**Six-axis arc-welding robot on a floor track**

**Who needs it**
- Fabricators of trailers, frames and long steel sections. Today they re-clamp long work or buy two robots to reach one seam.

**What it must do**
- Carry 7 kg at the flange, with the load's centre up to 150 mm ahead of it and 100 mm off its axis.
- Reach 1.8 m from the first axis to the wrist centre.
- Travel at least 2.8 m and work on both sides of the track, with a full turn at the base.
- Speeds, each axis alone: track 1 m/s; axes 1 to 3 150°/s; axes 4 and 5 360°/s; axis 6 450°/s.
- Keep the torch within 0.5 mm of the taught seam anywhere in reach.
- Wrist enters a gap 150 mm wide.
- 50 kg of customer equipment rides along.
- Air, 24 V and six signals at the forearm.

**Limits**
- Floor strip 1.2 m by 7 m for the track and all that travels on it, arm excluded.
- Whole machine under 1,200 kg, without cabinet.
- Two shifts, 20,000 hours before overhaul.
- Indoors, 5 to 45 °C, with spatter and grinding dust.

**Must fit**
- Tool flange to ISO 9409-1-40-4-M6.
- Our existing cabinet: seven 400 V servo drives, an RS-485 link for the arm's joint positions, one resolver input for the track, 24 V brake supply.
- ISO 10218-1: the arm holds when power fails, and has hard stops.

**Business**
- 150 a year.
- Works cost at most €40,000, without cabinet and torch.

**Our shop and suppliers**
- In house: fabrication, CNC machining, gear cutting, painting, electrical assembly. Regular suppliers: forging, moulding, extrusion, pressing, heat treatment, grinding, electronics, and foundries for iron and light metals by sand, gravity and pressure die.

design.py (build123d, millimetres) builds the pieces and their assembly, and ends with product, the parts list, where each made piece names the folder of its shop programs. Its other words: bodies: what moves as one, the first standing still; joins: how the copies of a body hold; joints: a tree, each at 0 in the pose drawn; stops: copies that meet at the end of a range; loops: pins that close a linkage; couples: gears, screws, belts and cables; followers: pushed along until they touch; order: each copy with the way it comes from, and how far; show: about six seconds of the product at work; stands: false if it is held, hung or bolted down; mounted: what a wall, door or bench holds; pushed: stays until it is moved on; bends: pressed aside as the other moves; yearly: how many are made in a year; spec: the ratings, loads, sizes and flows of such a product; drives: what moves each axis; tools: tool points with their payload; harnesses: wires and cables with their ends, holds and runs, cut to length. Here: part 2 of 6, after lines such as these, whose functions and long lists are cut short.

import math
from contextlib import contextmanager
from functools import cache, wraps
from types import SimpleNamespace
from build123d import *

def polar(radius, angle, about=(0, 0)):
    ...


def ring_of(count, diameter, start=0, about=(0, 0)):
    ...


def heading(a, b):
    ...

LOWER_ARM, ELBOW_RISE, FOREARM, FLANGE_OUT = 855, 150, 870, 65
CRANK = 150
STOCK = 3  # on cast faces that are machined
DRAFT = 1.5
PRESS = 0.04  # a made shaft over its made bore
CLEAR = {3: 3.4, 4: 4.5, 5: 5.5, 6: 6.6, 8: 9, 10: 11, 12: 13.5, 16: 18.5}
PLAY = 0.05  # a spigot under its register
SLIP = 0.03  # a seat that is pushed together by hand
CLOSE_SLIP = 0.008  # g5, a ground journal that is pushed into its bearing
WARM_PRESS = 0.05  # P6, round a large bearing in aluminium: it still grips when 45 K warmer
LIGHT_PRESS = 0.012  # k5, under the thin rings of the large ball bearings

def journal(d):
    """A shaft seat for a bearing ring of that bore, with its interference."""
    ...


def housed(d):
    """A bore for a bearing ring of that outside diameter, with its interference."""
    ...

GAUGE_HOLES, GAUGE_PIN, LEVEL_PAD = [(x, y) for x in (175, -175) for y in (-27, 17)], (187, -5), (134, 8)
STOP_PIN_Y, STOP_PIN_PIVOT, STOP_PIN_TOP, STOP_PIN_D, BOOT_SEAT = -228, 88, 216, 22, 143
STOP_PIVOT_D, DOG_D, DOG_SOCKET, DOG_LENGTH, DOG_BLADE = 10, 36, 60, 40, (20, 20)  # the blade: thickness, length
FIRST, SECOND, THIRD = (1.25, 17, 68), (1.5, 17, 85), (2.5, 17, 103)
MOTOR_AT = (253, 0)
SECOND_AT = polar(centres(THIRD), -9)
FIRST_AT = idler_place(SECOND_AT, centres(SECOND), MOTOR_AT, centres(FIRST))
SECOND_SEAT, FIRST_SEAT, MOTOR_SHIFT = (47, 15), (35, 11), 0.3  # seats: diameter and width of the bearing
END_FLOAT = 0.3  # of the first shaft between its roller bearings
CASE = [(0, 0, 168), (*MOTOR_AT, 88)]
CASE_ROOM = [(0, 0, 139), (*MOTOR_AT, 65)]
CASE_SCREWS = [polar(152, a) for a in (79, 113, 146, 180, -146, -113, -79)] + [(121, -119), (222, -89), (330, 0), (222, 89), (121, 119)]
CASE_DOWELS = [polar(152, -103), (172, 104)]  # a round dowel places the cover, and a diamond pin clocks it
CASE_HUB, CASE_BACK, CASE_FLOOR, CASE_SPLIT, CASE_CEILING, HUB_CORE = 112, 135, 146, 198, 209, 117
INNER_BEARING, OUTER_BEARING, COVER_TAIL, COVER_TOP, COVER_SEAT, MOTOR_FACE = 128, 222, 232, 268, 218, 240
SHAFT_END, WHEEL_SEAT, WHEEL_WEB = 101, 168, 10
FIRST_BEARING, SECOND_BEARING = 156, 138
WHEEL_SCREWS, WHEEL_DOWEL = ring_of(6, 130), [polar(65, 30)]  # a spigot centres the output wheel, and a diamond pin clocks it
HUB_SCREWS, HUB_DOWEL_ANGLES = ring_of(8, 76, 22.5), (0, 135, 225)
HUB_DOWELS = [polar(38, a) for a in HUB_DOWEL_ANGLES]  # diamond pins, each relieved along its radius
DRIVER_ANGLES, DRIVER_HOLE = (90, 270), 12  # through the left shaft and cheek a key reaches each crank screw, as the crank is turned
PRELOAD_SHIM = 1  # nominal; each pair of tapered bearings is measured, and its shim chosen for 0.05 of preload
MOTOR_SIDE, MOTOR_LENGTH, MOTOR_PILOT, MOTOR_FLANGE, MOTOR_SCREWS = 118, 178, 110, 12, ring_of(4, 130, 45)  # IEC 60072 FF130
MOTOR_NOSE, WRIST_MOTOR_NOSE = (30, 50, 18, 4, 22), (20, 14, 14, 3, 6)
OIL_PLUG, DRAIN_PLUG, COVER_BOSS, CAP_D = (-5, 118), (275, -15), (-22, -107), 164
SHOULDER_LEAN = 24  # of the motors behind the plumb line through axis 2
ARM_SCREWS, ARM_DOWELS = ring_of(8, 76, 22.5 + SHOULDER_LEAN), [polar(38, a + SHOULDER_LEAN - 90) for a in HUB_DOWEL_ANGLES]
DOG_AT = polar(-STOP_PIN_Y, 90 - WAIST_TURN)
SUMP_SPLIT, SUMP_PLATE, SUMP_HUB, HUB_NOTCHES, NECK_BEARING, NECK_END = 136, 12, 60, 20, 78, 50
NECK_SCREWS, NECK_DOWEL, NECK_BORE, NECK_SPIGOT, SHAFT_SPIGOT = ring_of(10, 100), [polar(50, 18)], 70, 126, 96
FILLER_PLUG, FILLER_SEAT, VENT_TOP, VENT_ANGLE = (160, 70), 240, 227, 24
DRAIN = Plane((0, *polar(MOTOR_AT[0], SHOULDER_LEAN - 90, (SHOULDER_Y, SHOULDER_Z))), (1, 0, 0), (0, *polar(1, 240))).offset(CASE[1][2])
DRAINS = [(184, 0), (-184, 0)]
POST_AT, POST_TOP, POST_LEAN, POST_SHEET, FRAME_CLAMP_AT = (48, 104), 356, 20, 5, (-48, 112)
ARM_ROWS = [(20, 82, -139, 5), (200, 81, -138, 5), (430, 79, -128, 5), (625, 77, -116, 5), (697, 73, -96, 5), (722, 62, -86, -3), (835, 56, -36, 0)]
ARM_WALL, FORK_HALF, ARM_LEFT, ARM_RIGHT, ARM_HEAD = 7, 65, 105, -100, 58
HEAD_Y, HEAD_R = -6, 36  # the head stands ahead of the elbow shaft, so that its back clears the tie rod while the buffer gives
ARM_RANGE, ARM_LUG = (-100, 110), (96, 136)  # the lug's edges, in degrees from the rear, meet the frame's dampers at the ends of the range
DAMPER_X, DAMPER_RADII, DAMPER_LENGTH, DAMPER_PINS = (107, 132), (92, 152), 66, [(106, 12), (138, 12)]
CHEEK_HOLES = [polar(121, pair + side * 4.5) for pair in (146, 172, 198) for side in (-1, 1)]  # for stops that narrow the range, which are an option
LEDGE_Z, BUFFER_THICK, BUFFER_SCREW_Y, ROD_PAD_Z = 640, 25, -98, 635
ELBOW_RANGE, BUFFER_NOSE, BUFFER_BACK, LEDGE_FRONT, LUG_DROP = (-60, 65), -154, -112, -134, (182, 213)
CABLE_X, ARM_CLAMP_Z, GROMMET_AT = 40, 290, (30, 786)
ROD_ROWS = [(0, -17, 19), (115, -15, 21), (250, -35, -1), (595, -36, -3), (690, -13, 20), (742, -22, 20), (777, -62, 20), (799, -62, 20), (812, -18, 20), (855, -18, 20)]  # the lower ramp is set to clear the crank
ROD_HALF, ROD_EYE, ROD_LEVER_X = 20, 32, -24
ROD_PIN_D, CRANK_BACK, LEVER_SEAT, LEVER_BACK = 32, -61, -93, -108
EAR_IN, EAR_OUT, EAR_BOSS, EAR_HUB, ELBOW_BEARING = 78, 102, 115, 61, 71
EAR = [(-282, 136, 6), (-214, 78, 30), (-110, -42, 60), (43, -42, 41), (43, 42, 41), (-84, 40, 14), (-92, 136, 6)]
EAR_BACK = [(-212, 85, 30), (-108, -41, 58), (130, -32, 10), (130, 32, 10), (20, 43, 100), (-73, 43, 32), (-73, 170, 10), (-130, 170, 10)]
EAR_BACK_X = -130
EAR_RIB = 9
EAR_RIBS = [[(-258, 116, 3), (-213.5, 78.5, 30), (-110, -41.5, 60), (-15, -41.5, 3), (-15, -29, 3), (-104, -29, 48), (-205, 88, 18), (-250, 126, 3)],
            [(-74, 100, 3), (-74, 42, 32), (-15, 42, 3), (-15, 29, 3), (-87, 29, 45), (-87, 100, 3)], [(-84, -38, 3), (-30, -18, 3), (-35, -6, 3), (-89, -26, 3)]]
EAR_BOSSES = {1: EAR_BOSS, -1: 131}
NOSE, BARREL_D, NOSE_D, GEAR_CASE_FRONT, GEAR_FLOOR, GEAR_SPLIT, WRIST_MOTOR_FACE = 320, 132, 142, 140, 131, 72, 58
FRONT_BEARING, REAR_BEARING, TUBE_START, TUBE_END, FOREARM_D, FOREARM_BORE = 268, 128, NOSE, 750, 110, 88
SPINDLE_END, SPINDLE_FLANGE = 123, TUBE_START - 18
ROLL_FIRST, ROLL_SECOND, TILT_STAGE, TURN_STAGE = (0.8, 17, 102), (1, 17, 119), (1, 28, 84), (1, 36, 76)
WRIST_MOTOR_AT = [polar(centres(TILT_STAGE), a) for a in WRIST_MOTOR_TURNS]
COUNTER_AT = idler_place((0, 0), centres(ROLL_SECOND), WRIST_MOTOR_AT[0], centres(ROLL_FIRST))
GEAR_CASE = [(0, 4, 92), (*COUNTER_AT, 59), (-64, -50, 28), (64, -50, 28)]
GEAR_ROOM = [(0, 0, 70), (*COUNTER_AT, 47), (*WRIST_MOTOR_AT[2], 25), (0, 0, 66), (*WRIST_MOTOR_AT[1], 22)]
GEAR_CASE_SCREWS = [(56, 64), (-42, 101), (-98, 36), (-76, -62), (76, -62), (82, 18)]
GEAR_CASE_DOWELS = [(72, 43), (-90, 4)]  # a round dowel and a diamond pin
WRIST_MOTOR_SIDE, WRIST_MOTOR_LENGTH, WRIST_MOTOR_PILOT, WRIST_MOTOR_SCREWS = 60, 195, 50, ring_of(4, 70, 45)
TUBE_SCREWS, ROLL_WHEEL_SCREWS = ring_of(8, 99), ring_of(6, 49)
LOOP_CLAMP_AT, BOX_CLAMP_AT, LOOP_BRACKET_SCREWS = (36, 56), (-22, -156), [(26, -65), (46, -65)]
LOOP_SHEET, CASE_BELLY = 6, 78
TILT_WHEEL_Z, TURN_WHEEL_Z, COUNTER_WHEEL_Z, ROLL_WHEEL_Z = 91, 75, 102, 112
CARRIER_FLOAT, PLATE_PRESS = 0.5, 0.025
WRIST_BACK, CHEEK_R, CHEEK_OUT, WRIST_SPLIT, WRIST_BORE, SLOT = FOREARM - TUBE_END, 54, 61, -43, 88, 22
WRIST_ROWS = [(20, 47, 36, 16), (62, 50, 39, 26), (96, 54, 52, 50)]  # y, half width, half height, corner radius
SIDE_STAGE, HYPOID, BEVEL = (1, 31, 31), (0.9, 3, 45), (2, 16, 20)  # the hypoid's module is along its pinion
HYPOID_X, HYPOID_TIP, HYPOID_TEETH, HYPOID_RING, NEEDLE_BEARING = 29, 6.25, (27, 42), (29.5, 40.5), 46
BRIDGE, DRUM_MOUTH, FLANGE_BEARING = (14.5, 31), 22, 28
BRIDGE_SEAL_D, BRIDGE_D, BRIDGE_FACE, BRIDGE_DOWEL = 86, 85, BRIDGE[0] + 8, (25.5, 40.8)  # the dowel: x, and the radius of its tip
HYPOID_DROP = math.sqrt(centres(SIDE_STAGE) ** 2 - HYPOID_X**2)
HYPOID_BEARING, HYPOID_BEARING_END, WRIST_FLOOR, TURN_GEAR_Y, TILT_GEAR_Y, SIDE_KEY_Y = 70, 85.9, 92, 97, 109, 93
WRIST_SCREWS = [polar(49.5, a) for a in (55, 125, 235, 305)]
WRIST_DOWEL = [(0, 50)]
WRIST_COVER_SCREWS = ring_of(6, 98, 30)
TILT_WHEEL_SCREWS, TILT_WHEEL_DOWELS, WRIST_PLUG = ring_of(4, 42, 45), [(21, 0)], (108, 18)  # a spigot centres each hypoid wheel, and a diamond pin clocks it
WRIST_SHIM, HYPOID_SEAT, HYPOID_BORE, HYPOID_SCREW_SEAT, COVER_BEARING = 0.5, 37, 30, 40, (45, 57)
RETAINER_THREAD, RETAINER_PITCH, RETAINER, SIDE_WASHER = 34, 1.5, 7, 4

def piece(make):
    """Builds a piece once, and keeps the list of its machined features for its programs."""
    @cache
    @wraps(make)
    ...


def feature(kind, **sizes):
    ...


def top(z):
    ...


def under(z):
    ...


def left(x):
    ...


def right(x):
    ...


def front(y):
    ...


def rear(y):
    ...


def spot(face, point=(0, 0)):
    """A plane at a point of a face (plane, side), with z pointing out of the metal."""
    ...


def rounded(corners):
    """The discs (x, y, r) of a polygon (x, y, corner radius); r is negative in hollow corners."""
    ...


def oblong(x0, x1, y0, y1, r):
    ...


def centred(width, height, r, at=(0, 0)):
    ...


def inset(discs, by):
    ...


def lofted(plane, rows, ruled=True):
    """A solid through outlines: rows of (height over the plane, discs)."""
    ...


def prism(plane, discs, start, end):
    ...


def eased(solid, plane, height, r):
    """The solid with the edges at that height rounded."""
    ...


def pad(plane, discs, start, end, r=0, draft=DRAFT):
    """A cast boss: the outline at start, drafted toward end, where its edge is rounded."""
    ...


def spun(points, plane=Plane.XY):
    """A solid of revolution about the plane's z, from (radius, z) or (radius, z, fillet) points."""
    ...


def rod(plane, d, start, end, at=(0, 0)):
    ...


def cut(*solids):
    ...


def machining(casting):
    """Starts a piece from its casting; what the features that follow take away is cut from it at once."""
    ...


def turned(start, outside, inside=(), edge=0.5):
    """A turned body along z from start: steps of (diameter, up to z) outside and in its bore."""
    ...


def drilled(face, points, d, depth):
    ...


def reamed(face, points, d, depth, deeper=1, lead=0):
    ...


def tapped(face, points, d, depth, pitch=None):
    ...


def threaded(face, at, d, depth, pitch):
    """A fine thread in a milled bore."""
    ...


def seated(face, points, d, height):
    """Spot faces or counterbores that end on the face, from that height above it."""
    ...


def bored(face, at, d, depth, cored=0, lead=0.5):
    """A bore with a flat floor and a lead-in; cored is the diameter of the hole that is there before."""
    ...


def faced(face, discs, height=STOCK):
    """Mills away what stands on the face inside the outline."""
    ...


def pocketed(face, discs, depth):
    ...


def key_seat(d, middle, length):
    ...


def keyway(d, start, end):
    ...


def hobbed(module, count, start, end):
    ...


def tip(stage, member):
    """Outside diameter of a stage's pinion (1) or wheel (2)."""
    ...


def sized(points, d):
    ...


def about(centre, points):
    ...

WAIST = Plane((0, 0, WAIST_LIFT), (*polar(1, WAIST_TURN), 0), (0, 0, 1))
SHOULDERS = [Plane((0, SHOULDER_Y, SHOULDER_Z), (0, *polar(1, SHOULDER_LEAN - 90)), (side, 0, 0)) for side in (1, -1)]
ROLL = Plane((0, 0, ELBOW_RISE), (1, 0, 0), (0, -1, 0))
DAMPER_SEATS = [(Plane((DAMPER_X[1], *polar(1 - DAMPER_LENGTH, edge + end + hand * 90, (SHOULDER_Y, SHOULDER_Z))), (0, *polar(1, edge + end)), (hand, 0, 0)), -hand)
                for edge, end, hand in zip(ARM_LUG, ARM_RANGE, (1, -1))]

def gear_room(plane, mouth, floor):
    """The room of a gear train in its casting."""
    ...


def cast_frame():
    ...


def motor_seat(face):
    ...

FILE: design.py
@piece
def make_frame():
    with BuildPart() as frame, machining(cast_frame()):
        for plane in SHOULDERS:
            split = (plane.offset(CASE_SPLIT), 1)
            faced(split, inset(CASE, -8))
            bored((plane.offset(153), 1), (0, 0), housed(140), 153 - INNER_BEARING, HUB_CORE)
            bored((plane.offset(INNER_BEARING), 1), (0, 0), 125, INNER_BEARING - CASE_HUB + 1, HUB_CORE)
            floor_seats(plane)
            tapped(split, CASE_SCREWS, 8, 18)
            reamed(split, CASE_DOWELS, 8, 12)
        split, ceiling = (WAIST.offset(SUMP_SPLIT), -1), (WAIST.offset(CASE_CEILING), -1)
        faced(split, inset(CASE, -74))
        bored(split, DOG_AT, DOG_D, DOG_SOCKET)
        bored(ceiling, (0, 0), housed(140), 25 + PRELOAD_SHIM, HUB_CORE)
        bored((WAIST.offset(CASE_CEILING + 25 + PRELOAD_SHIM), -1), (0, 0), 125, 16, HUB_CORE)
        pocketed(ceiling, [(*polar(r, VENT_ANGLE), 6.5) for r in (58, 69)], 27.5)  # leads the air over the main bearing's outer ring
        shaft_seats(WAIST)
        tapped(split, CASE_SCREWS, 8, 18)
        reamed(split, CASE_DOWELS, 8, 12)
        motor_seat((WAIST.offset(MOTOR_FACE), 1))
        filler = (WAIST.offset(FILLER_SEAT), 1)
        seated(filler, [FILLER_PLUG], 28, STOCK + 1)
        tapped(filler, [FILLER_PLUG], 16, 16, 1.5)
        tapped((DRAIN, 1), DRAINS, 12, 13, 1.5)
        drilled((DRAIN, 1), DRAINS, 10, 25)
        for seat in DAMPER_SEATS:
            reamed(seat, DAMPER_PINS, 8, 8, 0.05)
        reamed(under(243), [(side * GAUGE_PIN[0], GAUGE_PIN[1]) for side in (1, -1)], 8, 26)
        tapped(top(POST_TOP), about(POST_AT, [(-14, 0), (14, 0)]), 6, 12)
        tapped(top(POST_TOP + 14), [FRAME_CLAMP_AT], 6, 17)
    return frame.part


def floor_seats(plane):
    """Seats for the bearings of the two pinion shafts, on the side away from the motor."""
    for at, d, boss, seat in ((SECOND_AT, SECOND_SEAT[0], 153, SECOND_BEARING), (FIRST_AT, FIRST_SEAT[0], 165, FIRST_BEARING)):
        bored((plane.offset(boss), 1), at, housed(d), boss - seat)
        bored((plane.offset(seat), 1), at, d - 7, 1.5, lead=0)


def shaft_seats(plane):
    """Seats for the bearings of the two pinion shafts, and the motor pinion's way in, on the motor's side of a gear train."""
    ceiling = (plane.offset(CASE_CEILING), -1)
    for at, (d, width), behind_ring in ((SECOND_AT, SECOND_SEAT, PRELOAD_SHIM), (FIRST_AT, FIRST_SEAT, END_FLOAT)):
        bored(ceiling, at, housed(d), width + behind_ring)
        bored((plane.offset(CASE_CEILING + width + behind_ring), -1), at, d - 7, 1.5, lead=0)
    bored(ceiling, MOTOR_AT, 36, MOTOR_FACE + STOCK + 1 - CASE_CEILING, lead=0)


@cache
def cast_gear_cover():
    dome = [(0, CASE_SPLIT), (166.5, CASE_SPLIT), (165, 222, 22), (132, 251, 90), (93, 264), (90, COVER_TOP + STOCK), (0, COVER_TOP + STOCK)]
    with BuildPart() as casting:
        add(pad(Plane.XY, CASE, CASE_SPLIT - STOCK, 212, 3))
        add(spun(dome))
        add(pad(Plane.XY, [(0, 0, 152), (*MOTOR_AT, 80)], 205, COVER_TAIL, 9, 12))
        add(pad(Plane.XY, centred(MOTOR_SIDE + 10, MOTOR_SIDE + 10, 22, MOTOR_AT), 205, MOTOR_FACE + STOCK, 0, 4))
        add([pad(Plane.XY, [(x, y, 10)], 205, COVER_SEAT + 2, 0, 3) for x, y in CASE_SCREWS])
        # scallops for the screw heads, a wide one where the dowel stands beside a screw
        for x, y in CASE_SCREWS:
            way = heading((0, 0), (x, y)) if x < 100 else math.copysign(72, y) * (y != 0)
            radius = 15 if x < 200 else 11
            discs = [(x, y, radius), (*polar(30, way, (x, y)), radius + 3)]
            if math.dist((x, y), CASE_DOWELS[0]) < 30:
                discs += [(*polar(182, -103), radius + 3), (*CASE_DOWELS[0], radius)]
            cut(eased(pad(Plane.XY, discs, COVER_SEAT + 2, 275, 0, -9), Plane.XY, COVER_SEAT + 2, 3))
        for side in (1, -1):
            add(pad(Plane.XY, [(135, side * 36, 6), (194, side * 48, 6)], COVER_TAIL - 4, MOTOR_FACE - 1, 3, 8))  # ribs from the dome to the motor's pad
        add(pad(Plane.XY, [(*COVER_BOSS, 22)], 245, COVER_TOP + STOCK, 6, 8))
        add(pad(Plane.XY, [(*OIL_PLUG, 17)], 240, 262 + STOCK, 0, 5))
        for point in ring_of(3, 180, 75):
            add(pad(Plane.XY, [(*point, 9)], 255, COVER_TOP + STOCK, 0, 5))
        cut(gear_room(Plane.XY, CASE_SPLIT - STOCK - 1, CASE_CEILING))
        cut(spun([(0, 205), (117, 205), (114, 243, 8), (84, 252, 6), (81, OUTER_BEARING), (60, OUTER_BEARING), (58, 275), (0, 275)]))
    return casting.part


@piece
def make_gear_cover():
    with BuildPart() as cover, machining(cast_gear_cover()):
        faced(under(CASE_SPLIT), inset(CASE, -8))
        bored(under(OUTER_BEARING), (0, 0), housed(140), 25 + PRELOAD_SHIM, 116)
        bored(under(OUTER_BEARING + 25 + PRELOAD_SHIM), (0, 0), 128, 24, 116)
        shaft_seats(Plane.XY)
        drilled(under(CASE_SPLIT), CASE_SCREWS, CLEAR[8], 24)
        reamed(under(CASE_SPLIT), CASE_DOWELS, 8, 24)
        faced(top(COVER_TOP), [(0, 0, 104)])
        bored(top(COVER_TOP), (0, 0), CAP_D + 2, 3, 128)
        motor_seat(top(MOTOR_FACE))
        seated(top(COVER_SEAT), CASE_SCREWS, 16, 4)
        seated(top(262), [OIL_PLUG], 32, 4)
        tapped(top(262), [OIL_PLUG], 16, 16, 1.5)
        drilled(top(262), [OIL_PLUG], 13, 34)
        tapped(top(COVER_TOP), ring_of(3, 180, 75), 6, 9)
    return cover.part


@cache
def cast_sump_cover():
    bottom = SUMP_SPLIT - SUMP_PLATE
    with BuildPart() as casting:
        add(pad(Plane.XY, CASE, SUMP_SPLIT + STOCK, bottom - 2, 3))
        add(pad(Plane.XY, [(0, 0, 108)], bottom, SUMP_HUB, 6))
        cut(*[pad(Plane.XY, sized(ends, 4.5), SUMP_HUB - 1, SUMP_HUB + 9, 0, 5) for ends in zip(ring_of(HUB_NOTCHES, 206), ring_of(HUB_NOTCHES, 226))])
        cut(pad(Plane.XY, CASE_ROOM, SUMP_SPLIT + STOCK + 1, SUMP_SPLIT - 4, 0, 10))
        add(pad(Plane.XY, [(*SECOND_AT, 33)], SUMP_SPLIT - 5, 153, 0, 6))
        add(pad(Plane.XY, [(*FIRST_AT, 29)], SUMP_SPLIT - 5, 165, 0, 6))
        cut(spun([(0, 50), (83, 50), (82.5, SUMP_HUB + 2), (75, SUMP_HUB + 2), (76, NECK_BEARING + STOCK), (86, NECK_BEARING + STOCK), (87, 110), (93, 110), (96, 145), (0, 145)]))
    return casting.part


@piece
def make_sump_cover():
    with BuildPart() as cover, machining(cast_sump_cover()):
        rim_faced(top(SUMP_SPLIT), inset(CASE, -8), CASE_ROOM)
        bored(top(110), (0, 0), housed(180), 110 - NECK_BEARING, 150)
        bored(top(NECK_BEARING), (0, 0), 160, NECK_BEARING - SUMP_HUB - 1.5, 150)
        floor_seats(Plane.XY)
        drilled(top(SUMP_SPLIT), CASE_SCREWS, CLEAR[8], SUMP_PLATE + 3)
        reamed(top(SUMP_SPLIT), CASE_DOWELS, 8, SUMP_PLATE + 3)
        seated(under(SUMP_SPLIT - SUMP_PLATE), CASE_SCREWS, 16, 3)
        seated(under(SUMP_SPLIT - SUMP_PLATE), [DRAIN_PLUG], 26, 3)
        tapped(under(SUMP_SPLIT - SUMP_PLATE), [DRAIN_PLUG], 16, 13, 1.5)
    return cover.part


def rim_faced(face, outer, inner):
    """Mills a joint face between two outlines."""
    cut(prism(face[0], outer, 0, face[1] * (STOCK + 0.5)).cut(prism(face[0], inset(inner, 3), -1, face[1] * (STOCK + 1))))
    feature("rim", face=face, discs=outer, inner=inset(inner, 3), height=STOCK)


def arm_section(half, ahead, behind, wall=0):
    """The lower arm's section, crowned at the parting for its draft."""
    half, ahead, behind, crown = half - wall, ahead + wall, behind - wall, half * math.tan(math.radians(DRAFT))
    corner = 11 - wall
    return rounded([(-half, ahead + crown, corner), (0, ahead, 200), (half, ahead + crown, corner), (half, behind - crown, corner), (0, behind, 200), (-half, behind - crown, corner)])


@cache
def lower_arm_skin():
    with BuildPart() as skin:
        add(lofted(Plane.XY, [(z, arm_section(*row)) for z, *row in ARM_ROWS]))
        for side, face, radius in ((1, ARM_LEFT - 3, 132), (-1, ARM_RIGHT + 8, 104)):
            add(pad(Plane.YZ, [(-40, 30, 99.5), (0, 0, 106)], 0, side * 81, 8))
            add(pad(Plane.YZ, [(0, 0, radius)], side * FORK_HALF, face, 6))
            add(pad(Plane.YZ, [(HEAD_Y, LOWER_ARM, HEAD_R)], 0, side * (ARM_HEAD + STOCK)))
        add(lofted(Plane.XY, [(z, rounded([(-74, -100, 3), (-74, side_y, 6), (-38, y, 8), (38, y, 8), (74, side_y, 6), (74, -100, 3)]))
                              for z, side_y, y in ((LEDGE_Z - 24, -112, -118), (LEDGE_Z - 10, -126, LEDGE_FRONT), (LEDGE_Z + 1, -126, LEDGE_FRONT))]))
        add(prism(Plane.XY, oblong(-45, 45, BUFFER_BACK, -100, 4), LEDGE_Z, LEDGE_Z + BUFFER_THICK))  # upright seat behind the buffer
        add(pad(Plane.YZ, [(0, 0, 66)], 90, ARM_LEFT + STOCK, 0, 10))
        add(pad(Plane.YZ, oblong(-134 - STOCK, -110, -40, 40, 5), FORK_HALF, ARM_LEFT - 4, 3))  # pad for the level
        add(pad(Plane.YZ, [(0, 0, 80)], -85, ARM_RIGHT - STOCK, 0, 10))
        (near, far), middle = DAMPER_RADII, sum(ARM_LUG) / 2
        lug = [(near, ARM_LUG[1]), (near, middle), (near, ARM_LUG[0]), (far - 2, ARM_LUG[0]), (far, middle), (far - 2, ARM_LUG[1])]
        add(pad(Plane.YZ, rounded([(*polar(r, a), 5) for r, a in lug]), 72, DAMPER_X[1], 2))  # stop lug
    return skin.part


@cache
def lower_arm_room():
    """The hollow of the lower arm, open at the fork and through the window under its head."""
    arch = [(-FORK_HALF, -200, 5), (FORK_HALF, -200, 5), (FORK_HALF, -5, 40), (0, 92, 34), (-FORK_HALF, -5, 40)]
    window = [(-24, 722, 20), (30, 722, 20), (50, 812, 10), (-44, 812, 10)]
    with BuildPart() as room:
        add(lofted(Plane.XY, [(z, arm_section(*row, ARM_WALL)) for z, *row in [(110, 72, -138.5, 5), *ARM_ROWS[1:-1], (780, 59, -60, -1)]]))
        add(prism(Plane.YZ, rounded([(-130, -200, 5), (190, -200, 5), (190, 172, 5), (-130, 172, 5)]), -FORK_HALF, FORK_HALF))
        add(prism(Plane.XZ, rounded(arch), 120, 190))
        add(prism(Plane.XZ, rounded(window), 25, 130))
        add(rod(Plane.YZ, 111, ARM_RIGHT - 10, -60))
        add(spun([(58, 60), (120, 60), (116, 87, 8), (62, 87, 8)], Plane.YZ))  # lightens the left cheek
    return room.part


@cache
def cast_lower_arm():
    with BuildPart() as casting:
        add(lower_arm_skin())
        cut(lower_arm_room())
    return casting.part


@piece
def make_lower_arm():
    with BuildPart() as arm, machining(cast_lower_arm()):
        faced(left(ARM_LEFT), [(0, 0, 76)])
        bored(left(ARM_LEFT), (0, 0), SHAFT_SPIGOT, ARM_LEFT - SHAFT_END)
        drilled(left(SHAFT_END), ARM_SCREWS, CLEAR[12], SHAFT_END - FORK_HALF + 1)
        reamed(left(SHAFT_END), ARM_DOWELS, 8, 11)
        drilled(left(SHAFT_END), [polar(38, a + SHOULDER_LEAN - 90) for a in DRIVER_ANGLES], DRIVER_HOLE, SHAFT_END - FORK_HALF + 1)
        tapped(left(ARM_LEFT - 3), CHEEK_HOLES, 6, 9)
        faced(right(ARM_RIGHT), [(0, 0, 90)])
        bored(right(ARM_RIGHT), (0, 0), 125 + SLIP, 36, 111)  # the crank brings its bearing in from the fork; retaining compound beds the ring where it finds itself
        seated(right(73), ARM_SCREWS, 20, 9)
        for face in (left(ARM_HEAD), right(-ARM_HEAD)):
            faced(face, [(HEAD_Y, LOWER_ARM, HEAD_R + 12)])
        bored(left(ARM_HEAD), (0, LOWER_ARM), 32, 2 * ARM_HEAD + STOCK + 1)
        tapped(rear(HEAD_Y + HEAD_R), [(0, LOWER_ARM)], 8, 18)
        for face in (left(75), right(-75)):
            seated(face, [(BUFFER_SCREW_Y, LEDGE_Z + 14)], 12, 3)
            tapped(face, [(BUFFER_SCREW_Y, LEDGE_Z + 14)], 6, 10)
        seated(rear(3.5), [(CABLE_X, ARM_CLAMP_Z)], 16, 2)
        drilled(rear(3.5), [(CABLE_X, ARM_CLAMP_Z)], CLEAR[6], 9)
        bored(rear(0), GROMMET_AT, 42, 3, lead=0)
        bored(rear(-3), GROMMET_AT, 36, 43, lead=0)
        tapped(rear(5), [(0, ROD_PAD_Z - 18)], 6, 11)
        pocketed(front(-134 - STOCK), oblong(83, 109, -47, 47, 7), STOCK)
        tapped(front(-134), [(91, z) for z in (-16, 16)], 4, 7)
    return arm.part


@cache
def cast_crank():
    """z runs along axis 2 toward the arm's middle; the parting is 3 mm inside the lever's outer face."""
    with BuildPart() as casting:
        add(pad(Plane.XY, [(0, 0, 56), (CRANK, 0, 27)], -60, -44, 3))
        add(pad(Plane.XY, [(70, 0, 16), (CRANK, 0, 22)], -50, -32, 4, 5))
        add(pad(Plane.XY, [(CRANK, 0, 26.5)], -50, ROD_LEVER_X + STOCK, 0, 3))
        add(pad(Plane.XY, [(0, 0, 56), (CRANK, 0, 27)], -60, -63))
        add(pad(Plane.XY, [(0, 0, 55.5)], -62, -SHAFT_END - 5 - STOCK))
        cut(pad(Plane.XY, [(0, 0, 20)], -SHAFT_END - 6 - STOCK, -62, 6, 4))
    return casting.part


@piece
def make_crank():
    with BuildPart() as crank, machining(cast_crank()):
        faced(under(-SHAFT_END - 5), [(0, 0, 62)])
        spigot(under(-SHAFT_END - 5), 50 - PLAY, 5, 112)
        spigot(under(-SHAFT_END), 100 + LIGHT_PRESS, 19, 112)
        drilled(under(-SHAFT_END), ARM_SCREWS, CLEAR[12], 58)
        reamed(under(-SHAFT_END), ARM_DOWELS, 8, 11)
        seated(top(-58), ARM_SCREWS, 20, 15)
        faced(top(ROD_LEVER_X), [(CRANK, 0, 32)])
        bored(under(-63), (CRANK, 0), 42, CRANK_BACK + 63, lead=0)
        bored(top(ROD_LEVER_X), (CRANK, 0), ROD_PIN_D, ROD_LEVER_X - CRANK_BACK + 1)
    return crank.part


def spigot(face, d, height, blank):
    """Mills a boss of diameter blank down to a chamfered spigot."""
    cut(spun([(d / 2 - 0.5, 0), (d / 2, -0.5), (d / 2, -height), (blank / 2 + 1, -height), (blank / 2 + 1, 0)], spot(face)))
    feature("spigot", face=face, at=(0, 0), d=d, depth=height, blank=blank)


@cache
def cast_tie_rod():
    shank = [(ahead, z, 6 if z > 750 else 60) for z, ahead, _ in ROD_ROWS] + [(behind, z, 60) for z, _, behind in ROD_ROWS[::-1] if z <= 690 or z == LOWER_ARM]
    shank = [(y, z, 6 if z in (0, LOWER_ARM) else r) for y, z, r in shank]
    lug = [(*polar(r, a, (0, LOWER_ARM)), 5) for r, a in ((22, -75), (56, -52), (92, -48), (92, -22), (56, -18), (22, 10))]
    with BuildPart() as casting:
        for side in (1, -1):
            add(pad(Plane.YZ, rounded(shank), 0, side * 14, 4, 3))
            add(pad(Plane.YZ, rounded(lug), 0, side * 16, 3, 3))
            for z in (0, LOWER_ARM):
                add(pad(Plane.YZ, [(0, z, ROD_EYE)], 0, side * (ROD_HALF + STOCK), 0, 3))
    return casting.part


@piece
def make_tie_rod():
    with BuildPart() as tie_rod, machining(cast_tie_rod()):
        for z in (0, LOWER_ARM):
            faced(right(-ROD_HALF), [(0, z, ROD_EYE + 6)])
            faced(left(ROD_HALF), [(0, z, ROD_EYE + 6)])
            bored(right(-ROD_HALF), (0, z), 40, 5.5, lead=0)
            bored(left(ROD_HALF), (0, z), 52 - PRESS, 35)  # tight, as the load reverses and the ring guides the rod sideways
        tapped(left(14), [(-18, 772)], 6, 10)
    return tie_rod.part


def ear_back():
    """Full in the middle, and running out into the lever, the ear's front and the gear case."""
    crest = EAR_BACK_X - 1
    with BuildPart() as back:
        add(pad(Plane.YZ, rounded(EAR_BACK), -EAR_IN, EAR_BACK_X, 6))
        add(prism(Plane.XY, rounded([(-70, -270, 2), (crest, -135, 60), (crest, 55, 60), (-70, 215, 2)]), -60, 190), mode=Mode.INTERSECT)
        add(prism(Plane.XZ, rounded([(-70, -60, 2), (crest, -60, 2), (crest, 112, 40), (-70, 176, 2)]), -150, 230), mode=Mode.INTERSECT)
    return back.part


@cache
def upper_arm_skin():
    barrel = [(0, 100), (BARREL_D / 2, 100), (BARREL_D / 2 - 2, 268, 12), (NOSE_D / 2 - 2, 282, 4), (NOSE_D / 2 - 2, 298), (NOSE_D / 2 + 1, 300, 2),
              (NOSE_D / 2 + 1, 305.5), (NOSE_D / 2, 307), (NOSE_D / 2 + 1, 308.5), (NOSE_D / 2 + 1, NOSE + STOCK, 7), (0, NOSE + STOCK)]
    plan = [(-EAR_OUT, 60, 2), (-EAR_OUT, -200, 60), (-74, -290, 2), (74, -290, 2), (EAR_OUT, -200, 60), (EAR_OUT, 60, 2)]
    saddle = [(-EAR_OUT, -60, 2), (-EAR_IN, -60, 2), (-EAR_IN, 72, 14), (-40, 112, 5), (40, 112, 5), (EAR_IN, 72, 14), (EAR_IN, -60, 2), (EAR_OUT, -60, 2),
              (EAR_OUT, 86, 12), (58, 140, 2), (-58, 140, 2), (-EAR_OUT, 86, 12)]
    lug_face = [(*polar(drop, 270 - ELBOW_RANGE[1], polar(BUFFER_NOSE, -ELBOW_RANGE[1])), 4) for drop in LUG_DROP]
    with BuildPart() as skin:
        add(eased(eased(prism(Plane.YZ, rounded(EAR), -EAR_OUT, EAR_OUT), Plane.YZ, EAR_OUT, 5), Plane.YZ, -EAR_OUT, 5))
        add(prism(Plane.XZ, rounded([(x * 1.01, z, r) if abs(x) == EAR_OUT else (x, z, r) for x, z, r in saddle]), -70, 300), mode=Mode.INTERSECT)
        add(prism(Plane.XY, inset(rounded(plan), -2), -70, 200), mode=Mode.INTERSECT)
        for side in (1, -1):
            cut(pad(Plane.YZ, rounded([(-172, 76, 10), (-92, -18, 16), (20, -18, 10), (20, 76, 10)]), side * (EAR_OUT + 1), side * (EAR_OUT - 5), 0, 40))
            add(pad(Plane.YZ, [(0, 0, 45)], side * 88, side * (EAR_BOSSES[side] + STOCK), 4))
            add(pad(Plane.YZ, [(0, 0, 45)], side * 88, side * (EAR_HUB - STOCK), 0, 14))
        add(ear_back())
        for rib in EAR_RIBS:
            add(pad(Plane.YZ, rounded(rib), -EAR_IN - 2, EAR_RIB - EAR_IN, 2, 3))
        for face in (LEVER_BACK, -EAR_HUB - 2):  # lever for the tie rod
            add(pad(Plane.YZ, [(20, 0, 39), (CRANK, 0, 32)], -EAR_IN, face, 4))
        add(pad(Plane.YZ, [(CRANK, 0, 31)], -EAR_IN - 2, ROD_LEVER_X + STOCK, 0, 3))
        add(lofted(Plane.YZ, [(-EAR_HUB - 3, [(CRANK - 5, 0, 24), (CRANK - 55, 0, 27)]), (-38, [(CRANK - 5, 0, 22), (CRANK - 8, 0, 20.5)])]))  # the pin boss's foot
        for at in ((-103, 9), (-80, -12)):
            add(pad(Plane.YZ, [(*at, 9)], -EAR_IN - 2, 2 - EAR_IN, 1, 15))
        add(spun(barrel, ROLL))
        add(pad(ROLL, GEAR_CASE, GEAR_SPLIT - STOCK, GEAR_CASE_FRONT, 18))
        for side in (1, -1):
            add(pad(Plane.YZ, rounded([(-228, 96, 4), *lug_face, (-263, 96, 4)]), 0, side * 21, 3))  # meets the buffer on the lower arm
            add(pad(Plane.YZ, [(-165, ELBOW_RISE - 16, 15), (-165, ELBOW_RISE + 8, 15)], side * 55, side * 72, 4, 10))
        add(pad(Plane.YZ, [(-278, ELBOW_RISE, 12)], 55, 74, 3, 10))
        add(pad(Plane.YZ, [(-282, ELBOW_RISE, 12), (-262, ELBOW_RISE, 12)], -55, -EAR_IN - STOCK, 0, 5))
    return skin.part


@cache
def upper_arm_room():
    with BuildPart() as room:
        add(pad(ROLL, GEAR_ROOM, GEAR_SPLIT - 40, GEAR_FLOOR - STOCK, 3, 0.5))
        add(spun([(0, 100), (43, 100), (43, 152), (57, 166), (56, 248), (48, 262), (48, 291), (54, 291), (54, NOSE + 40), (0, NOSE + 40)], ROLL))
        add(rod(Plane.YZ, 41, -EAR_BOSSES[-1] - 10, EAR_BOSS + 10))
    return room.part


@cache
def cast_upper_arm():
    with BuildPart() as casting:
        add(upper_arm_skin())
        add(pad(ROLL, [(*COUNTER_AT, 22)], GEAR_FLOOR, GEAR_CASE_FRONT + 6, 4, 10))
        cut(upper_arm_room())
    return casting.part


@piece
def make_upper_arm():
    nose, split = (ROLL.offset(NOSE), 1), (ROLL.offset(GEAR_SPLIT), -1)
    with BuildPart() as arm, machining(cast_upper_arm()):
        for outer, (side, boss) in zip((left, right), EAR_BOSSES.items()):
            faced(outer(side * boss), [(0, 0, 52)])
            bored(outer(side * boss), (0, 0), 68, 8, 41)
            bored(outer(side * (boss - 8)), (0, 0), 57, boss - 8 - ELBOW_BEARING - 18, 41, 0)
            bored(outer(side * (ELBOW_BEARING + 18)), (0, 0), 55 - PRESS, 18, 41)
            bored(outer(side * ELBOW_BEARING), (0, 0), 47, ELBOW_BEARING - EAR_HUB + STOCK + 1, 41)
        for side in (1, -1):
            pocketed(under(-40), oblong(*sorted((side * (EAR_HUB - 22), side * EAR_HUB)), -56, 56, 10.5), 80)
        faced(left(ROD_LEVER_X), [(CRANK, 0, 32)])
        bored(left(ROD_LEVER_X), (CRANK, 0), ROD_PIN_D, ROD_LEVER_X - LEVER_SEAT + 1)
        bored(right(LEVER_BACK), (CRANK, 0), 42, LEVER_SEAT - LEVER_BACK, lead=0)
        faced(right(-EAR_IN), [(-282, ELBOW_RISE, 14), (-262, ELBOW_RISE, 14)])
        tapped(right(-EAR_IN), [(-282, ELBOW_RISE), (-262, ELBOW_RISE)], 6, 12)
        tapped(left(72), [(-165, ELBOW_RISE - 16), (-165, ELBOW_RISE + 8)], 6, 8)
        tapped(left(74), [(-278, ELBOW_RISE)], 6, 10)
        faced(nose, [(0, 0, 82)])
        drilled(right(-NOSE_D / 2 - 1), [(-313, ELBOW_RISE)], 3, 1)  # index mark of axis 4
        bored(nose, (0, 0), 130, 13, 108)
        bored((ROLL.offset(NOSE - 13), 1), (0, 0), 116, NOSE - 33 - FRONT_BEARING, 96, 0)
        bored((ROLL.offset(FRONT_BEARING + 20), 1), (0, 0), 110 - WARM_PRESS, 20, 96)
        faced(split, inset(GEAR_CASE, -4))
        floor = (ROLL.offset(REAR_BEARING), -1)
        bored(floor, (0, 0), 100 - WARM_PRESS, 18, 86)
        bored((ROLL.offset(REAR_BEARING + 18), -1), (0, 0), 92, 12, 86, 0)
        bored(floor, COUNTER_AT, housed(26), 9)
        bored((ROLL.offset(REAR_BEARING + 9), -1), COUNTER_AT, 22, 1, lead=0)
        tapped(split, GEAR_CASE_SCREWS, 6, 14)
        reamed(split, GEAR_CASE_DOWELS, 6, 8)
    return arm.part


def wrist_section(half, high, r):
    """Crowned at the parting for its draft."""
    side = high - half * math.tan(math.radians(DRAFT))
    return rounded([(-half, -side, r), (0, -high, 60), (half, -side, r), (half, side, r), (0, high, 60), (-half, side, r)])


WRIST_GEAR_ROOM = [(HYPOID_X, -HYPOID_DROP, 18), (0, 20, 11), (-HYPOID_X, -HYPOID_DROP, 18), (0, -27, 11)]

@cache
def cast_wrist_housing():
    cheek = [(0, WRIST_SPLIT - STOCK), (CHEEK_R - 1, WRIST_SPLIT - STOCK), (CHEEK_R + 0.5, 0), (CHEEK_R - 1, 48, 8), (28, CHEEK_OUT - 2), (26, CHEEK_OUT + STOCK), (0, CHEEK_OUT + STOCK)]
    with BuildPart() as casting:
        add(lofted(Plane.XZ, [(-y, wrist_section(*row)) for y, *row in WRIST_ROWS]))
        add(rod(Plane.XZ, FOREARM_D, -WRIST_ROWS[-1][0], -WRIST_BACK - STOCK))
        add(spun(cheek, Plane.YZ))
        add(pad(Plane.YZ, [(20, 0, 9), (98, 0, 6)], 40, 57, 3, 6))  # rib
        for side in (1, -1):
            add(pad(Plane.YZ, [(*WRIST_PLUG, 10)], side * 40, side * 58, 2, 5))  # for the oil plugs
        add([rod(Plane.XZ, 17, -104, -WRIST_BACK - STOCK, at) for at in WRIST_SCREWS])
        cut(rod(Plane.YZ, BRIDGE_D - 3 - 2 * STOCK, -60, 41), prism(Plane.XZ, inset(WRIST_GEAR_ROOM, STOCK), -WRIST_FLOOR - STOCK, -WRIST_BACK - 5))
    return casting.part


@piece
def make_wrist_housing():
    sides = [(side * HYPOID_X, -HYPOID_DROP) for side in (1, -1)]
    thread_end = HYPOID_BEARING_END - RETAINER_PITCH
    seat = thread_end - 1.6 * RETAINER_PITCH
    with BuildPart() as housing, machining(cast_wrist_housing()):
        faced(right(WRIST_SPLIT), [(0, 0, CHEEK_R + 1)], 12)
        steps = (WRIST_SPLIT, 15.5, BRIDGE_FACE, BRIDGE[1])
        for d, start, end in zip((WRIST_BORE, BRIDGE_SEAL_D, BRIDGE_D), steps, steps[1:]):
            bored(right(start), (0, 0), d, end - start, BRIDGE_D - 3 - 2 * STOCK, 0.3)
        bored(right(BRIDGE[1]), (0, 0), BRIDGE_D - 3, 44 - BRIDGE[1], lead=0)
        reamed(under(-CHEEK_R), [(BRIDGE_DOWEL[0], 0)], 4, 13)
        bored(right(44), (0, 0), 54, 3, lead=0)
        bored(right(47), (0, 0), housed(32), 10 + WRIST_SHIM)
        bored(right(57 + WRIST_SHIM), (0, 0), 28, 7.5, lead=0)
        tapped(right(WRIST_SPLIT), WRIST_COVER_SCREWS, 4, 10)
        faced(left(CHEEK_OUT), [(0, 0, 34)])
        for face in (left(56), right(-56)):
            seated(face, [WRIST_PLUG], 18, 3)
            tapped(face, [WRIST_PLUG], 8, 10, 1)
            drilled(face, [WRIST_PLUG], 5, 42)
        faced(rear(WRIST_BACK), [(0, 0, 62)])
        bored(rear(WRIST_BACK), (0, 0), 84, 2)
        pocketed(rear(WRIST_BACK), WRIST_GEAR_ROOM, WRIST_BACK - WRIST_FLOOR)
        for at in sides:
            threaded(rear(WRIST_FLOOR), at, RETAINER_THREAD, WRIST_FLOOR - thread_end, RETAINER_PITCH)
            bored(rear(seat), at, housed(32), seat - HYPOID_BEARING, lead=0)
            bored(rear(HYPOID_BEARING), at, 26, 1, lead=0)
        reamed(rear(HYPOID_BEARING), sides, 21, HYPOID_BEARING - NEEDLE_BEARING)
        drilled(rear(HYPOID_BEARING), sides, 14, 42)
        reamed(rear(WRIST_FLOOR), [(0, 0)], 24, WRIST_FLOOR - 34)  # lets an anvil back the bevel wheel, and a driver reach the flange shaft's screw
        reamed(rear(WRIST_BACK), WRIST_DOWEL, 4, 7)
        drilled(top(CHEEK_R + 0.2), [(-15, 0)], 3, 1.2)  # index mark of axis 5
        drilled(rear(WRIST_BACK), WRIST_SCREWS, CLEAR[5], 16)
        for face in (top(56), under(-56)):
            for side in (1, -1):
                x = side * WRIST_SCREWS[0][0]
                pocketed(face, oblong(*sorted((x - side * 9, x + side * 22)), 72, 107, 4.5), 21)
            pocketed(face, oblong(-SLOT / 2, SLOT / 2, -70, 36, 8.5), 56.5)
    return housing.part


# ======== Gear trains of axes 1 to 3
@piece
def make_neck():
    with BuildPart() as neck:
        turned(NECK_END, [(NECK_SPIGOT - PLAY, NECK_END + 7), (journal(130), 110), (143, 114), (150, WHEEL_SEAT), (110, CASE_CEILING), (journal(100), 252)], [(NECK_BORE, 242, NECK_BORE), (NECK_BORE, 252, NECK_BORE + 12)], 1)
        reamed(under(NECK_END), NECK_DOWEL, 8, 11)
        tapped(under(NECK_END), NECK_SCREWS, 12, 22)
        tapped(top(WHEEL_SEAT), WHEEL_SCREWS, 10, 13)
        reamed(top(WHEEL_SEAT), WHEEL_DOWEL, 10, 11)
    return neck.part


@piece
def make_neck_liner():
    """The cables slide on it, clear of the steel neck and the cast base. Its outside flares with its mouth, inside the neck's."""
    with BuildPart() as liner:
        turned(16, [(NECK_BORE - 2, 202), (NECK_BORE + 2 * PRESS, 243), (NECK_BORE + 2 * PRESS, 252, NECK_BORE + 10), (88, 257)], [(66, 24, 60), (60, 243, 60), (60, 257, 76)])
    return liner.part


@piece
def make_output_shaft():
    with BuildPart() as shaft:
        turned(SHAFT_END, [(SHAFT_SPIGOT - PLAY, SHAFT_END + 5), (journal(100), INNER_BEARING + 25), (112, 156), (150, WHEEL_SEAT), (110, OUTER_BEARING), (journal(100), 249)], [(50, 249)], 1)
        tapped(under(SHAFT_END), HUB_SCREWS, 12, 21)
        reamed(under(SHAFT_END), HUB_DOWELS, 8, 11)
        for face in (under(SHAFT_END), top(249)):
            drilled(face, [polar(38, a) for a in DRIVER_ANGLES], DRIVER_HOLE, 75)
        tapped(under(156), WHEEL_SCREWS, 10, 15)
        reamed(under(156), WHEEL_DOWEL, 10, 13)
    return shaft.part


@piece
def make_output_wheel():
    web = WHEEL_SEAT + WHEEL_WEB
    with BuildPart() as wheel:
        turned(156, [(tip(THIRD, 2), 186)], [(228, WHEEL_SEAT), (110, web), (228, 186)])
        drilled(top(web), WHEEL_SCREWS, CLEAR[10], WHEEL_WEB + 1)
        reamed(top(web), WHEEL_DOWEL, 10, WHEEL_WEB + 1)
        hobbed(THIRD[0], THIRD[2], 156, 186)  # the flanks bear 1040 MPa at the rated torque, 1490 at the peak
    return wheel.part


@piece
def make_second_shaft():
    with BuildPart() as shaft:
        turned(SECOND_BEARING, [(journal(25), 153), (31, 155), (tip(THIRD, 1), 187), (30 + PRESS, CASE_CEILING), (journal(25), 224)])
        key_seat(30, 198, 18)
        hobbed(THIRD[0], THIRD[1], 155, 187)
    return shaft.part


@piece
def make_second_wheel():
    with BuildPart() as wheel:
        turned(187, [(48, 190), (tip(SECOND, 2), 206), (48, 208)], [(30, 208)])
        keyway(30, 187, 208)
        hobbed(SECOND[0], SECOND[2], 190, 206)
    return wheel.part


@piece
def make_first_shaft():
    with BuildPart() as shaft:
        turned(FIRST_BEARING, [(journal(15), 167), (20 + PRESS, 187), (tip(SECOND, 1), 207), (19, CASE_CEILING), (journal(15), 220)])
        key_seat(20, 177, 16)
        hobbed(SECOND[0], SECOND[1], 187, 207)
    return shaft.part


@piece
def make_first_wheel():
    with BuildPart() as wheel:
        turned(169, [(tip(FIRST, 2), 183), (36, 187)], [(20, 187)])
        keyway(20, 169, 187)
        hobbed(FIRST[0], FIRST[2], 169, 183)
    return wheel.part


def cross_hole(d, across, z):
    """A reamed hole along x for a cross pin, through a round of that diameter."""
    reamed(left(across / 2), [(0, z)], d, across + 0.5)


def motor_pinion(stage, motor_nose, teeth):
    """z runs out from the motor's face; the shank has no shoulder, and is chilled, shrunk in to the floor of the rotor's hollow nose, and pinned."""
    _, nose, shank, pin, pin_at = motor_nose
    root = stage[0] * (stage[1] - 2.5) - 0.1
    stem = [(journal(shank), teeth[0])] if shank < root else [(journal(shank), nose + 4), (journal(shank), teeth[0] - 12, root), (root, teeth[0])]  # a waist for the hob to run out
    with BuildPart() as pinion:
        turned(nose - 2 * shank, [*stem, (tip(stage, 1), teeth[1])], edge=0.3)
        cross_hole(pin, shank, pin_at)
        hobbed(stage[0], stage[1], *teeth)
    return pinion.part


@piece
def make_motor_pinion():
    return motor_pinion(FIRST, MOTOR_NOSE, (MOTOR_FACE - 185, MOTOR_FACE - 167))


@piece
def make_shoulder_cap():
    with BuildPart() as cap:
        turned(COVER_TOP - 13, [(128 + 2 * PRESS, COVER_TOP - 3), (CAP_D, COVER_TOP + 1)], [(116, COVER_TOP - 3), (0, COVER_TOP + 1)], 1)
    return cap.part


@piece
def make_stop_pin():
    with BuildPart() as pin:
        turned(-12, [(STOP_PIN_D, STOP_PIN_TOP - STOP_PIN_PIVOT)], edge=1.5)
        drilled(front(-STOP_PIN_D / 2), [(0, 0)], STOP_PIVOT_D + 0.1, STOP_PIN_D + 0.5)
    return pin.part


@piece
def make_stop_dog():
    """Pressed to the floor of its socket, with the flats of its blade pointing at axis 1."""
    thick, length = DOG_BLADE
    with BuildPart() as dog:
        turned(-DOG_LENGTH, [(DOG_D + PRESS, DOG_SOCKET)], edge=1)
        for face in (left(DOG_D / 2 + 0.5), right(-DOG_D / 2 - 0.5)):
            pocketed(face, oblong(-26, 26, -DOG_LENGTH - 8, length - DOG_LENGTH, 6.5), (DOG_D + 1 - thick) / 2)
    return dog.part


# ======== Elbow
@piece
def make_elbow_shaft():
    end = ELBOW_BEARING + 16
    with BuildPart() as shaft:
        turned(-end, [(journal(30), -ARM_HEAD), (32 - SLIP, ARM_HEAD), (38, ARM_HEAD + 4), (journal(30), end)])  # slides in up to its collar, on retaining compound
        pocketed(left(16.5), [(0, 0, 5)], 2.5)  # seat of the set screw
        for face in (top(end), under(-end)):
            tapped(face, [(0, 0)], 10, 20)
    return shaft.part


@piece
def make_elbow_cap():
    with BuildPart() as cap:
        turned(EAR_BOSS - 8, [(68 + 2 * PRESS, EAR_BOSS + 1)], [(58, EAR_BOSS - 3), (0, EAR_BOSS + 1)], 1)
    return cap.part


def rod_pin(back):
    with BuildPart() as pin:
        turned(back + 1, [(ROD_PIN_D + PRESS, ROD_LEVER_X), (38, ROD_LEVER_X + 3), (30, -15), (journal(25), 2.5)])
        tapped(top(2.5), [(0, 0)], 8, 16)
        tapped(under(back + 1), [(0, 0)], 10, 19)
    return pin.part


@piece
def make_rod_pin():
    return rod_pin(CRANK_BACK)


@piece
def make_long_rod_pin():
    return rod_pin(LEVER_SEAT)


# ======== Drives of axes 4 to 6
@piece
def make_motor_plate():
    outer, inner = under(WRIST_MOTOR_FACE), top(GEAR_SPLIT)
    thick = GEAR_SPLIT - WRIST_MOTOR_FACE
    with BuildPart() as wall:
        add(prism(Plane.XY, GEAR_CASE, WRIST_MOTOR_FACE, GEAR_SPLIT))
        bored(inner, (0, 0), 26 - PLATE_PRESS, 8)
        bored(top(GEAR_SPLIT - 8), (0, 0), 22, 1, lead=0)
        bored(inner, COUNTER_AT, 26 + SLIP, 9)  # the countershaft's bearing floats on a wave washer
        for at in WRIST_MOTOR_AT:
            bored(inner, at, WRIST_MOTOR_PILOT, thick + 0.5)
            bored(outer, at, WRIST_MOTOR_PILOT + 4, 1.15, WRIST_MOTOR_PILOT, 0)  # squeezes a 1.5 mm O-ring by 23%
        tapped(outer, [p for at in WRIST_MOTOR_AT for p in about(at, WRIST_MOTOR_SCREWS)], 5, 10)
        drilled(inner, GEAR_CASE_SCREWS, CLEAR[6], thick + 0.5)
        reamed(inner, GEAR_CASE_DOWELS, 6, thick + 0.5)
        seated(under(WRIST_MOTOR_FACE + 6.5), GEAR_CASE_SCREWS, 11, 6.5)
        tapped(front(-CASE_BELLY), [(x, -y) for x, y in LOOP_BRACKET_SCREWS], 5, 10)
    return wall.part


def wrist_pinion(stage, wheel_z):
    return motor_pinion(stage, WRIST_MOTOR_NOSE, (wheel_z - 1 - WRIST_MOTOR_FACE, wheel_z + 9 - WRIST_MOTOR_FACE))


@piece
def make_roll_pinion():
    return wrist_pinion(ROLL_FIRST, COUNTER_WHEEL_Z)


@piece
def make_tilt_pinion():
    return wrist_pinion(TILT_STAGE, TILT_WHEEL_Z)


@piece
def make_turn_pinion():
    return wrist_pinion(TURN_STAGE, TURN_WHEEL_Z)


@piece
def make_countershaft():
    """Its front bearing lies ahead of the roll wheel and is fitted before it, so that journal slides in; the wave washer keeps its shoulder on the ring."""
    with BuildPart() as shaft:
        turned(GEAR_SPLIT - 8, [(journal(10), GEAR_SPLIT), (13, 92), (14 + PRESS / 2, 111), (tip(ROLL_SECOND, 1), 127), (13, 129), (10 - CLOSE_SLIP, 137)], edge=0.3)
        key_seat(14, 101, 14)
        hobbed(ROLL_SECOND[0], ROLL_SECOND[1], 111, 127)
    return shaft.part


@piece
def make_counter_wheel():
    with BuildPart() as wheel:
        turned(92, [(26, COUNTER_WHEEL_Z), (tip(ROLL_FIRST, 2), COUNTER_WHEEL_Z + 8), (26, 111)], [(14, 111)], 0.3)
        keyway(14, 92, 111)
        hobbed(ROLL_FIRST[0], ROLL_FIRST[2], COUNTER_WHEEL_Z, COUNTER_WHEEL_Z + 8)
    return wheel.part


@piece
def make_roll_wheel():
    hub = REAR_BEARING - PRELOAD_SHIM
    with BuildPart() as wheel:
        turned(ROLL_WHEEL_Z, [(tip(ROLL_SECOND, 2), 126), (75, hub)], [(29, SPINDLE_END), (65 - LIGHT_PRESS, hub)])
        drilled(under(ROLL_WHEEL_Z), ROLL_WHEEL_SCREWS, CLEAR[6], 14)
        seated(under(ROLL_WHEEL_Z + 6.5), ROLL_WHEEL_SCREWS, 11, 6.5)
        hobbed(ROLL_SECOND[0], ROLL_SECOND[2], ROLL_WHEEL_Z, 126)
    return wheel.part


@piece
def make_forearm_spindle():
    with BuildPart() as spindle:
        turned(SPINDLE_END, [(65 + LIGHT_PRESS, REAR_BEARING + 20), (69, FRONT_BEARING), (70 + LIGHT_PRESS, FRONT_BEARING + 20), (80, SPINDLE_FLANGE),
                             (FOREARM_D - 2, SPINDLE_FLANGE + 3, FOREARM_D), (FOREARM_D, TUBE_START), (90 - PLAY, TUBE_START + 4)],
               [(housed(32), SPINDLE_END + 7), (28, 160, 28), (54, SPINDLE_FLANGE + 8), (80, TUBE_START + 4)])
        tapped(under(SPINDLE_END), ROLL_WHEEL_SCREWS, 6, 13.5)
        drilled(top(TUBE_START), TUBE_SCREWS, CLEAR[5], TUBE_START - SPINDLE_FLANGE + 1)
    return spindle.part


@piece
def make_forearm_tube():
    with BuildPart() as tube:
        turned(TUBE_START, [(FOREARM_D, TUBE_END)], [(90, TUBE_START + 5), (FOREARM_BORE, TUBE_END - 22), (90, TUBE_END)])
        tapped(under(TUBE_START), TUBE_SCREWS, 5, 14)
        tapped(top(TUBE_END), WRIST_SCREWS, 5, 14)
        reamed(top(TUBE_END), WRIST_DOWEL, 4, 7, 0.05)
        drilled(right(-FOREARM_D / 2), [(0, NOSE + 6)], 3, 1)  # index mark of axis 4
    return tube.part


@piece
def make_shaft_carrier():
    with BuildPart() as carrier:
        turned(TUBE_END - 22, [(90 + 2 * PRESS, TUBE_END), (84 - PLAY, TUBE_END + 1.5)], [(28, TUBE_END - 15 - CARRIER_FLOAT), (32 + SLIP, TUBE_END - 8), (79, TUBE_END + 1.5)])
    return carrier.part


TILT_SHAFT_END, TURN_SHAFT_END = FOREARM - TILT_GEAR_Y, FOREARM - TURN_GEAR_Y + 6
TILT_PINS, TURN_PINS = (TILT_WHEEL_Z + 14.5, TILT_SHAFT_END - 13.5), (TURN_WHEEL_Z + 11.5, TURN_SHAFT_END - 3)


def drive_shaft(d, bore, start, end, lead):
    """Ground stock with a 20 degree lead-in of that length at each end, for the seals' lips and the bearings."""
    small = round(d - 2 * lead * math.tan(math.radians(20)), 1)
    add(spun([(bore / 2, start), (small / 2, start), (d / 2, start + lead), (d / 2, end - lead), (small / 2, end), (bore / 2, end)]))
    feature("lead-in", d=d, small=small, start=start, end=end, lead=lead)


@piece
def make_tilt_shaft():
    with BuildPart() as shaft:
        drive_shaft(20, 13, TILT_WHEEL_Z, TILT_SHAFT_END, 2.7)
        for face in (under(TILT_WHEEL_Z), top(TILT_SHAFT_END)):
            reamed(face, [(0, 0)], 14, 13.5, lead=0.3)
        reamed(left(10), [(0, z) for z in TILT_PINS], 4, 4, lead=0.4)
    return shaft.part


@piece
def make_turn_shaft():
    with BuildPart() as shaft:
        drive_shaft(10, 0, GEAR_SPLIT - 8, TURN_SHAFT_END, 2)
        for face in (left(5), right(-5)):
            reamed(face, [(0, z) for z in TURN_PINS], 3, 10.5, lead=0.4)
    return shaft.part


@piece
def make_tilt_wheel():
    """Its nose reaches through the roll wheel, and bears on the inner ring of the shaft's rear bearing."""
    with BuildPart() as wheel:
        turned(TILT_WHEEL_Z, [(tip(TILT_STAGE, 2), TILT_WHEEL_Z + 8), (28, TILT_WHEEL_Z + 20), (23, SPINDLE_END)], [(20, SPINDLE_END)], 0.3)
        reamed(left(14), [(0, TILT_PINS[0])], 4, 5)
        hobbed(TILT_STAGE[0], TILT_STAGE[2], TILT_WHEEL_Z, TILT_WHEEL_Z + 8)
    return wheel.part


@piece
def make_turn_wheel():
    with BuildPart() as wheel:
        turned(GEAR_SPLIT, [(14, TURN_WHEEL_Z), (tip(TURN_STAGE, 2), TURN_WHEEL_Z + 8), (20, TURN_WHEEL_Z + 15)], [(10, TURN_WHEEL_Z + 15)], 0.3)
        cross_hole(3, 20, TURN_PINS[0])
        hobbed(TURN_STAGE[0], TURN_STAGE[2], TURN_WHEEL_Z, TURN_WHEEL_Z + 8)
    return wheel.part


@piece
def make_tilt_centre_gear():
    with BuildPart() as gear:
        turned(TUBE_END - 8, [(23, TUBE_END - 7), (28, TILT_SHAFT_END - 8), (tip(SIDE_STAGE, 1), TILT_SHAFT_END)], [(20, TILT_SHAFT_END)], 0.3)
        reamed(left(14), [(0, TILT_PINS[1])], 4, 5)
        hobbed(*SIDE_STAGE[:2], TILT_SHAFT_END - 8, TILT_SHAFT_END)
    return gear.part


@piece
def make_turn_centre_gear():
    with BuildPart() as gear:
        turned(TURN_SHAFT_END - 14, [(tip(SIDE_STAGE, 1), TURN_SHAFT_END - 6), (20, TURN_SHAFT_END)], [(10, TURN_SHAFT_END)], 0.3)
        cross_hole(3, 20, TURN_PINS[1])
        hobbed(*SIDE_STAGE[:2], TURN_SHAFT_END - 14, TURN_SHAFT_END - 6)
    return gear.part


# ======== Wrist
def side_gear(teeth_y):
    with BuildPart() as gear:
        turned(HYPOID_BEARING_END, [(20, teeth_y), (tip(SIDE_STAGE, 2), teeth_y + 8)], [(12, teeth_y + 8)], 0.3)
        keyway(12, HYPOID_BEARING_END, teeth_y + 8)
        hobbed(*SIDE_STAGE[:2], teeth_y, teeth_y + 8)
    return gear.part


@piece
def make_tilt_side_gear():
    return side_gear(TILT_GEAR_Y)


@piece
def make_turn_side_gear():
    return side_gear(TURN_GEAR_Y)
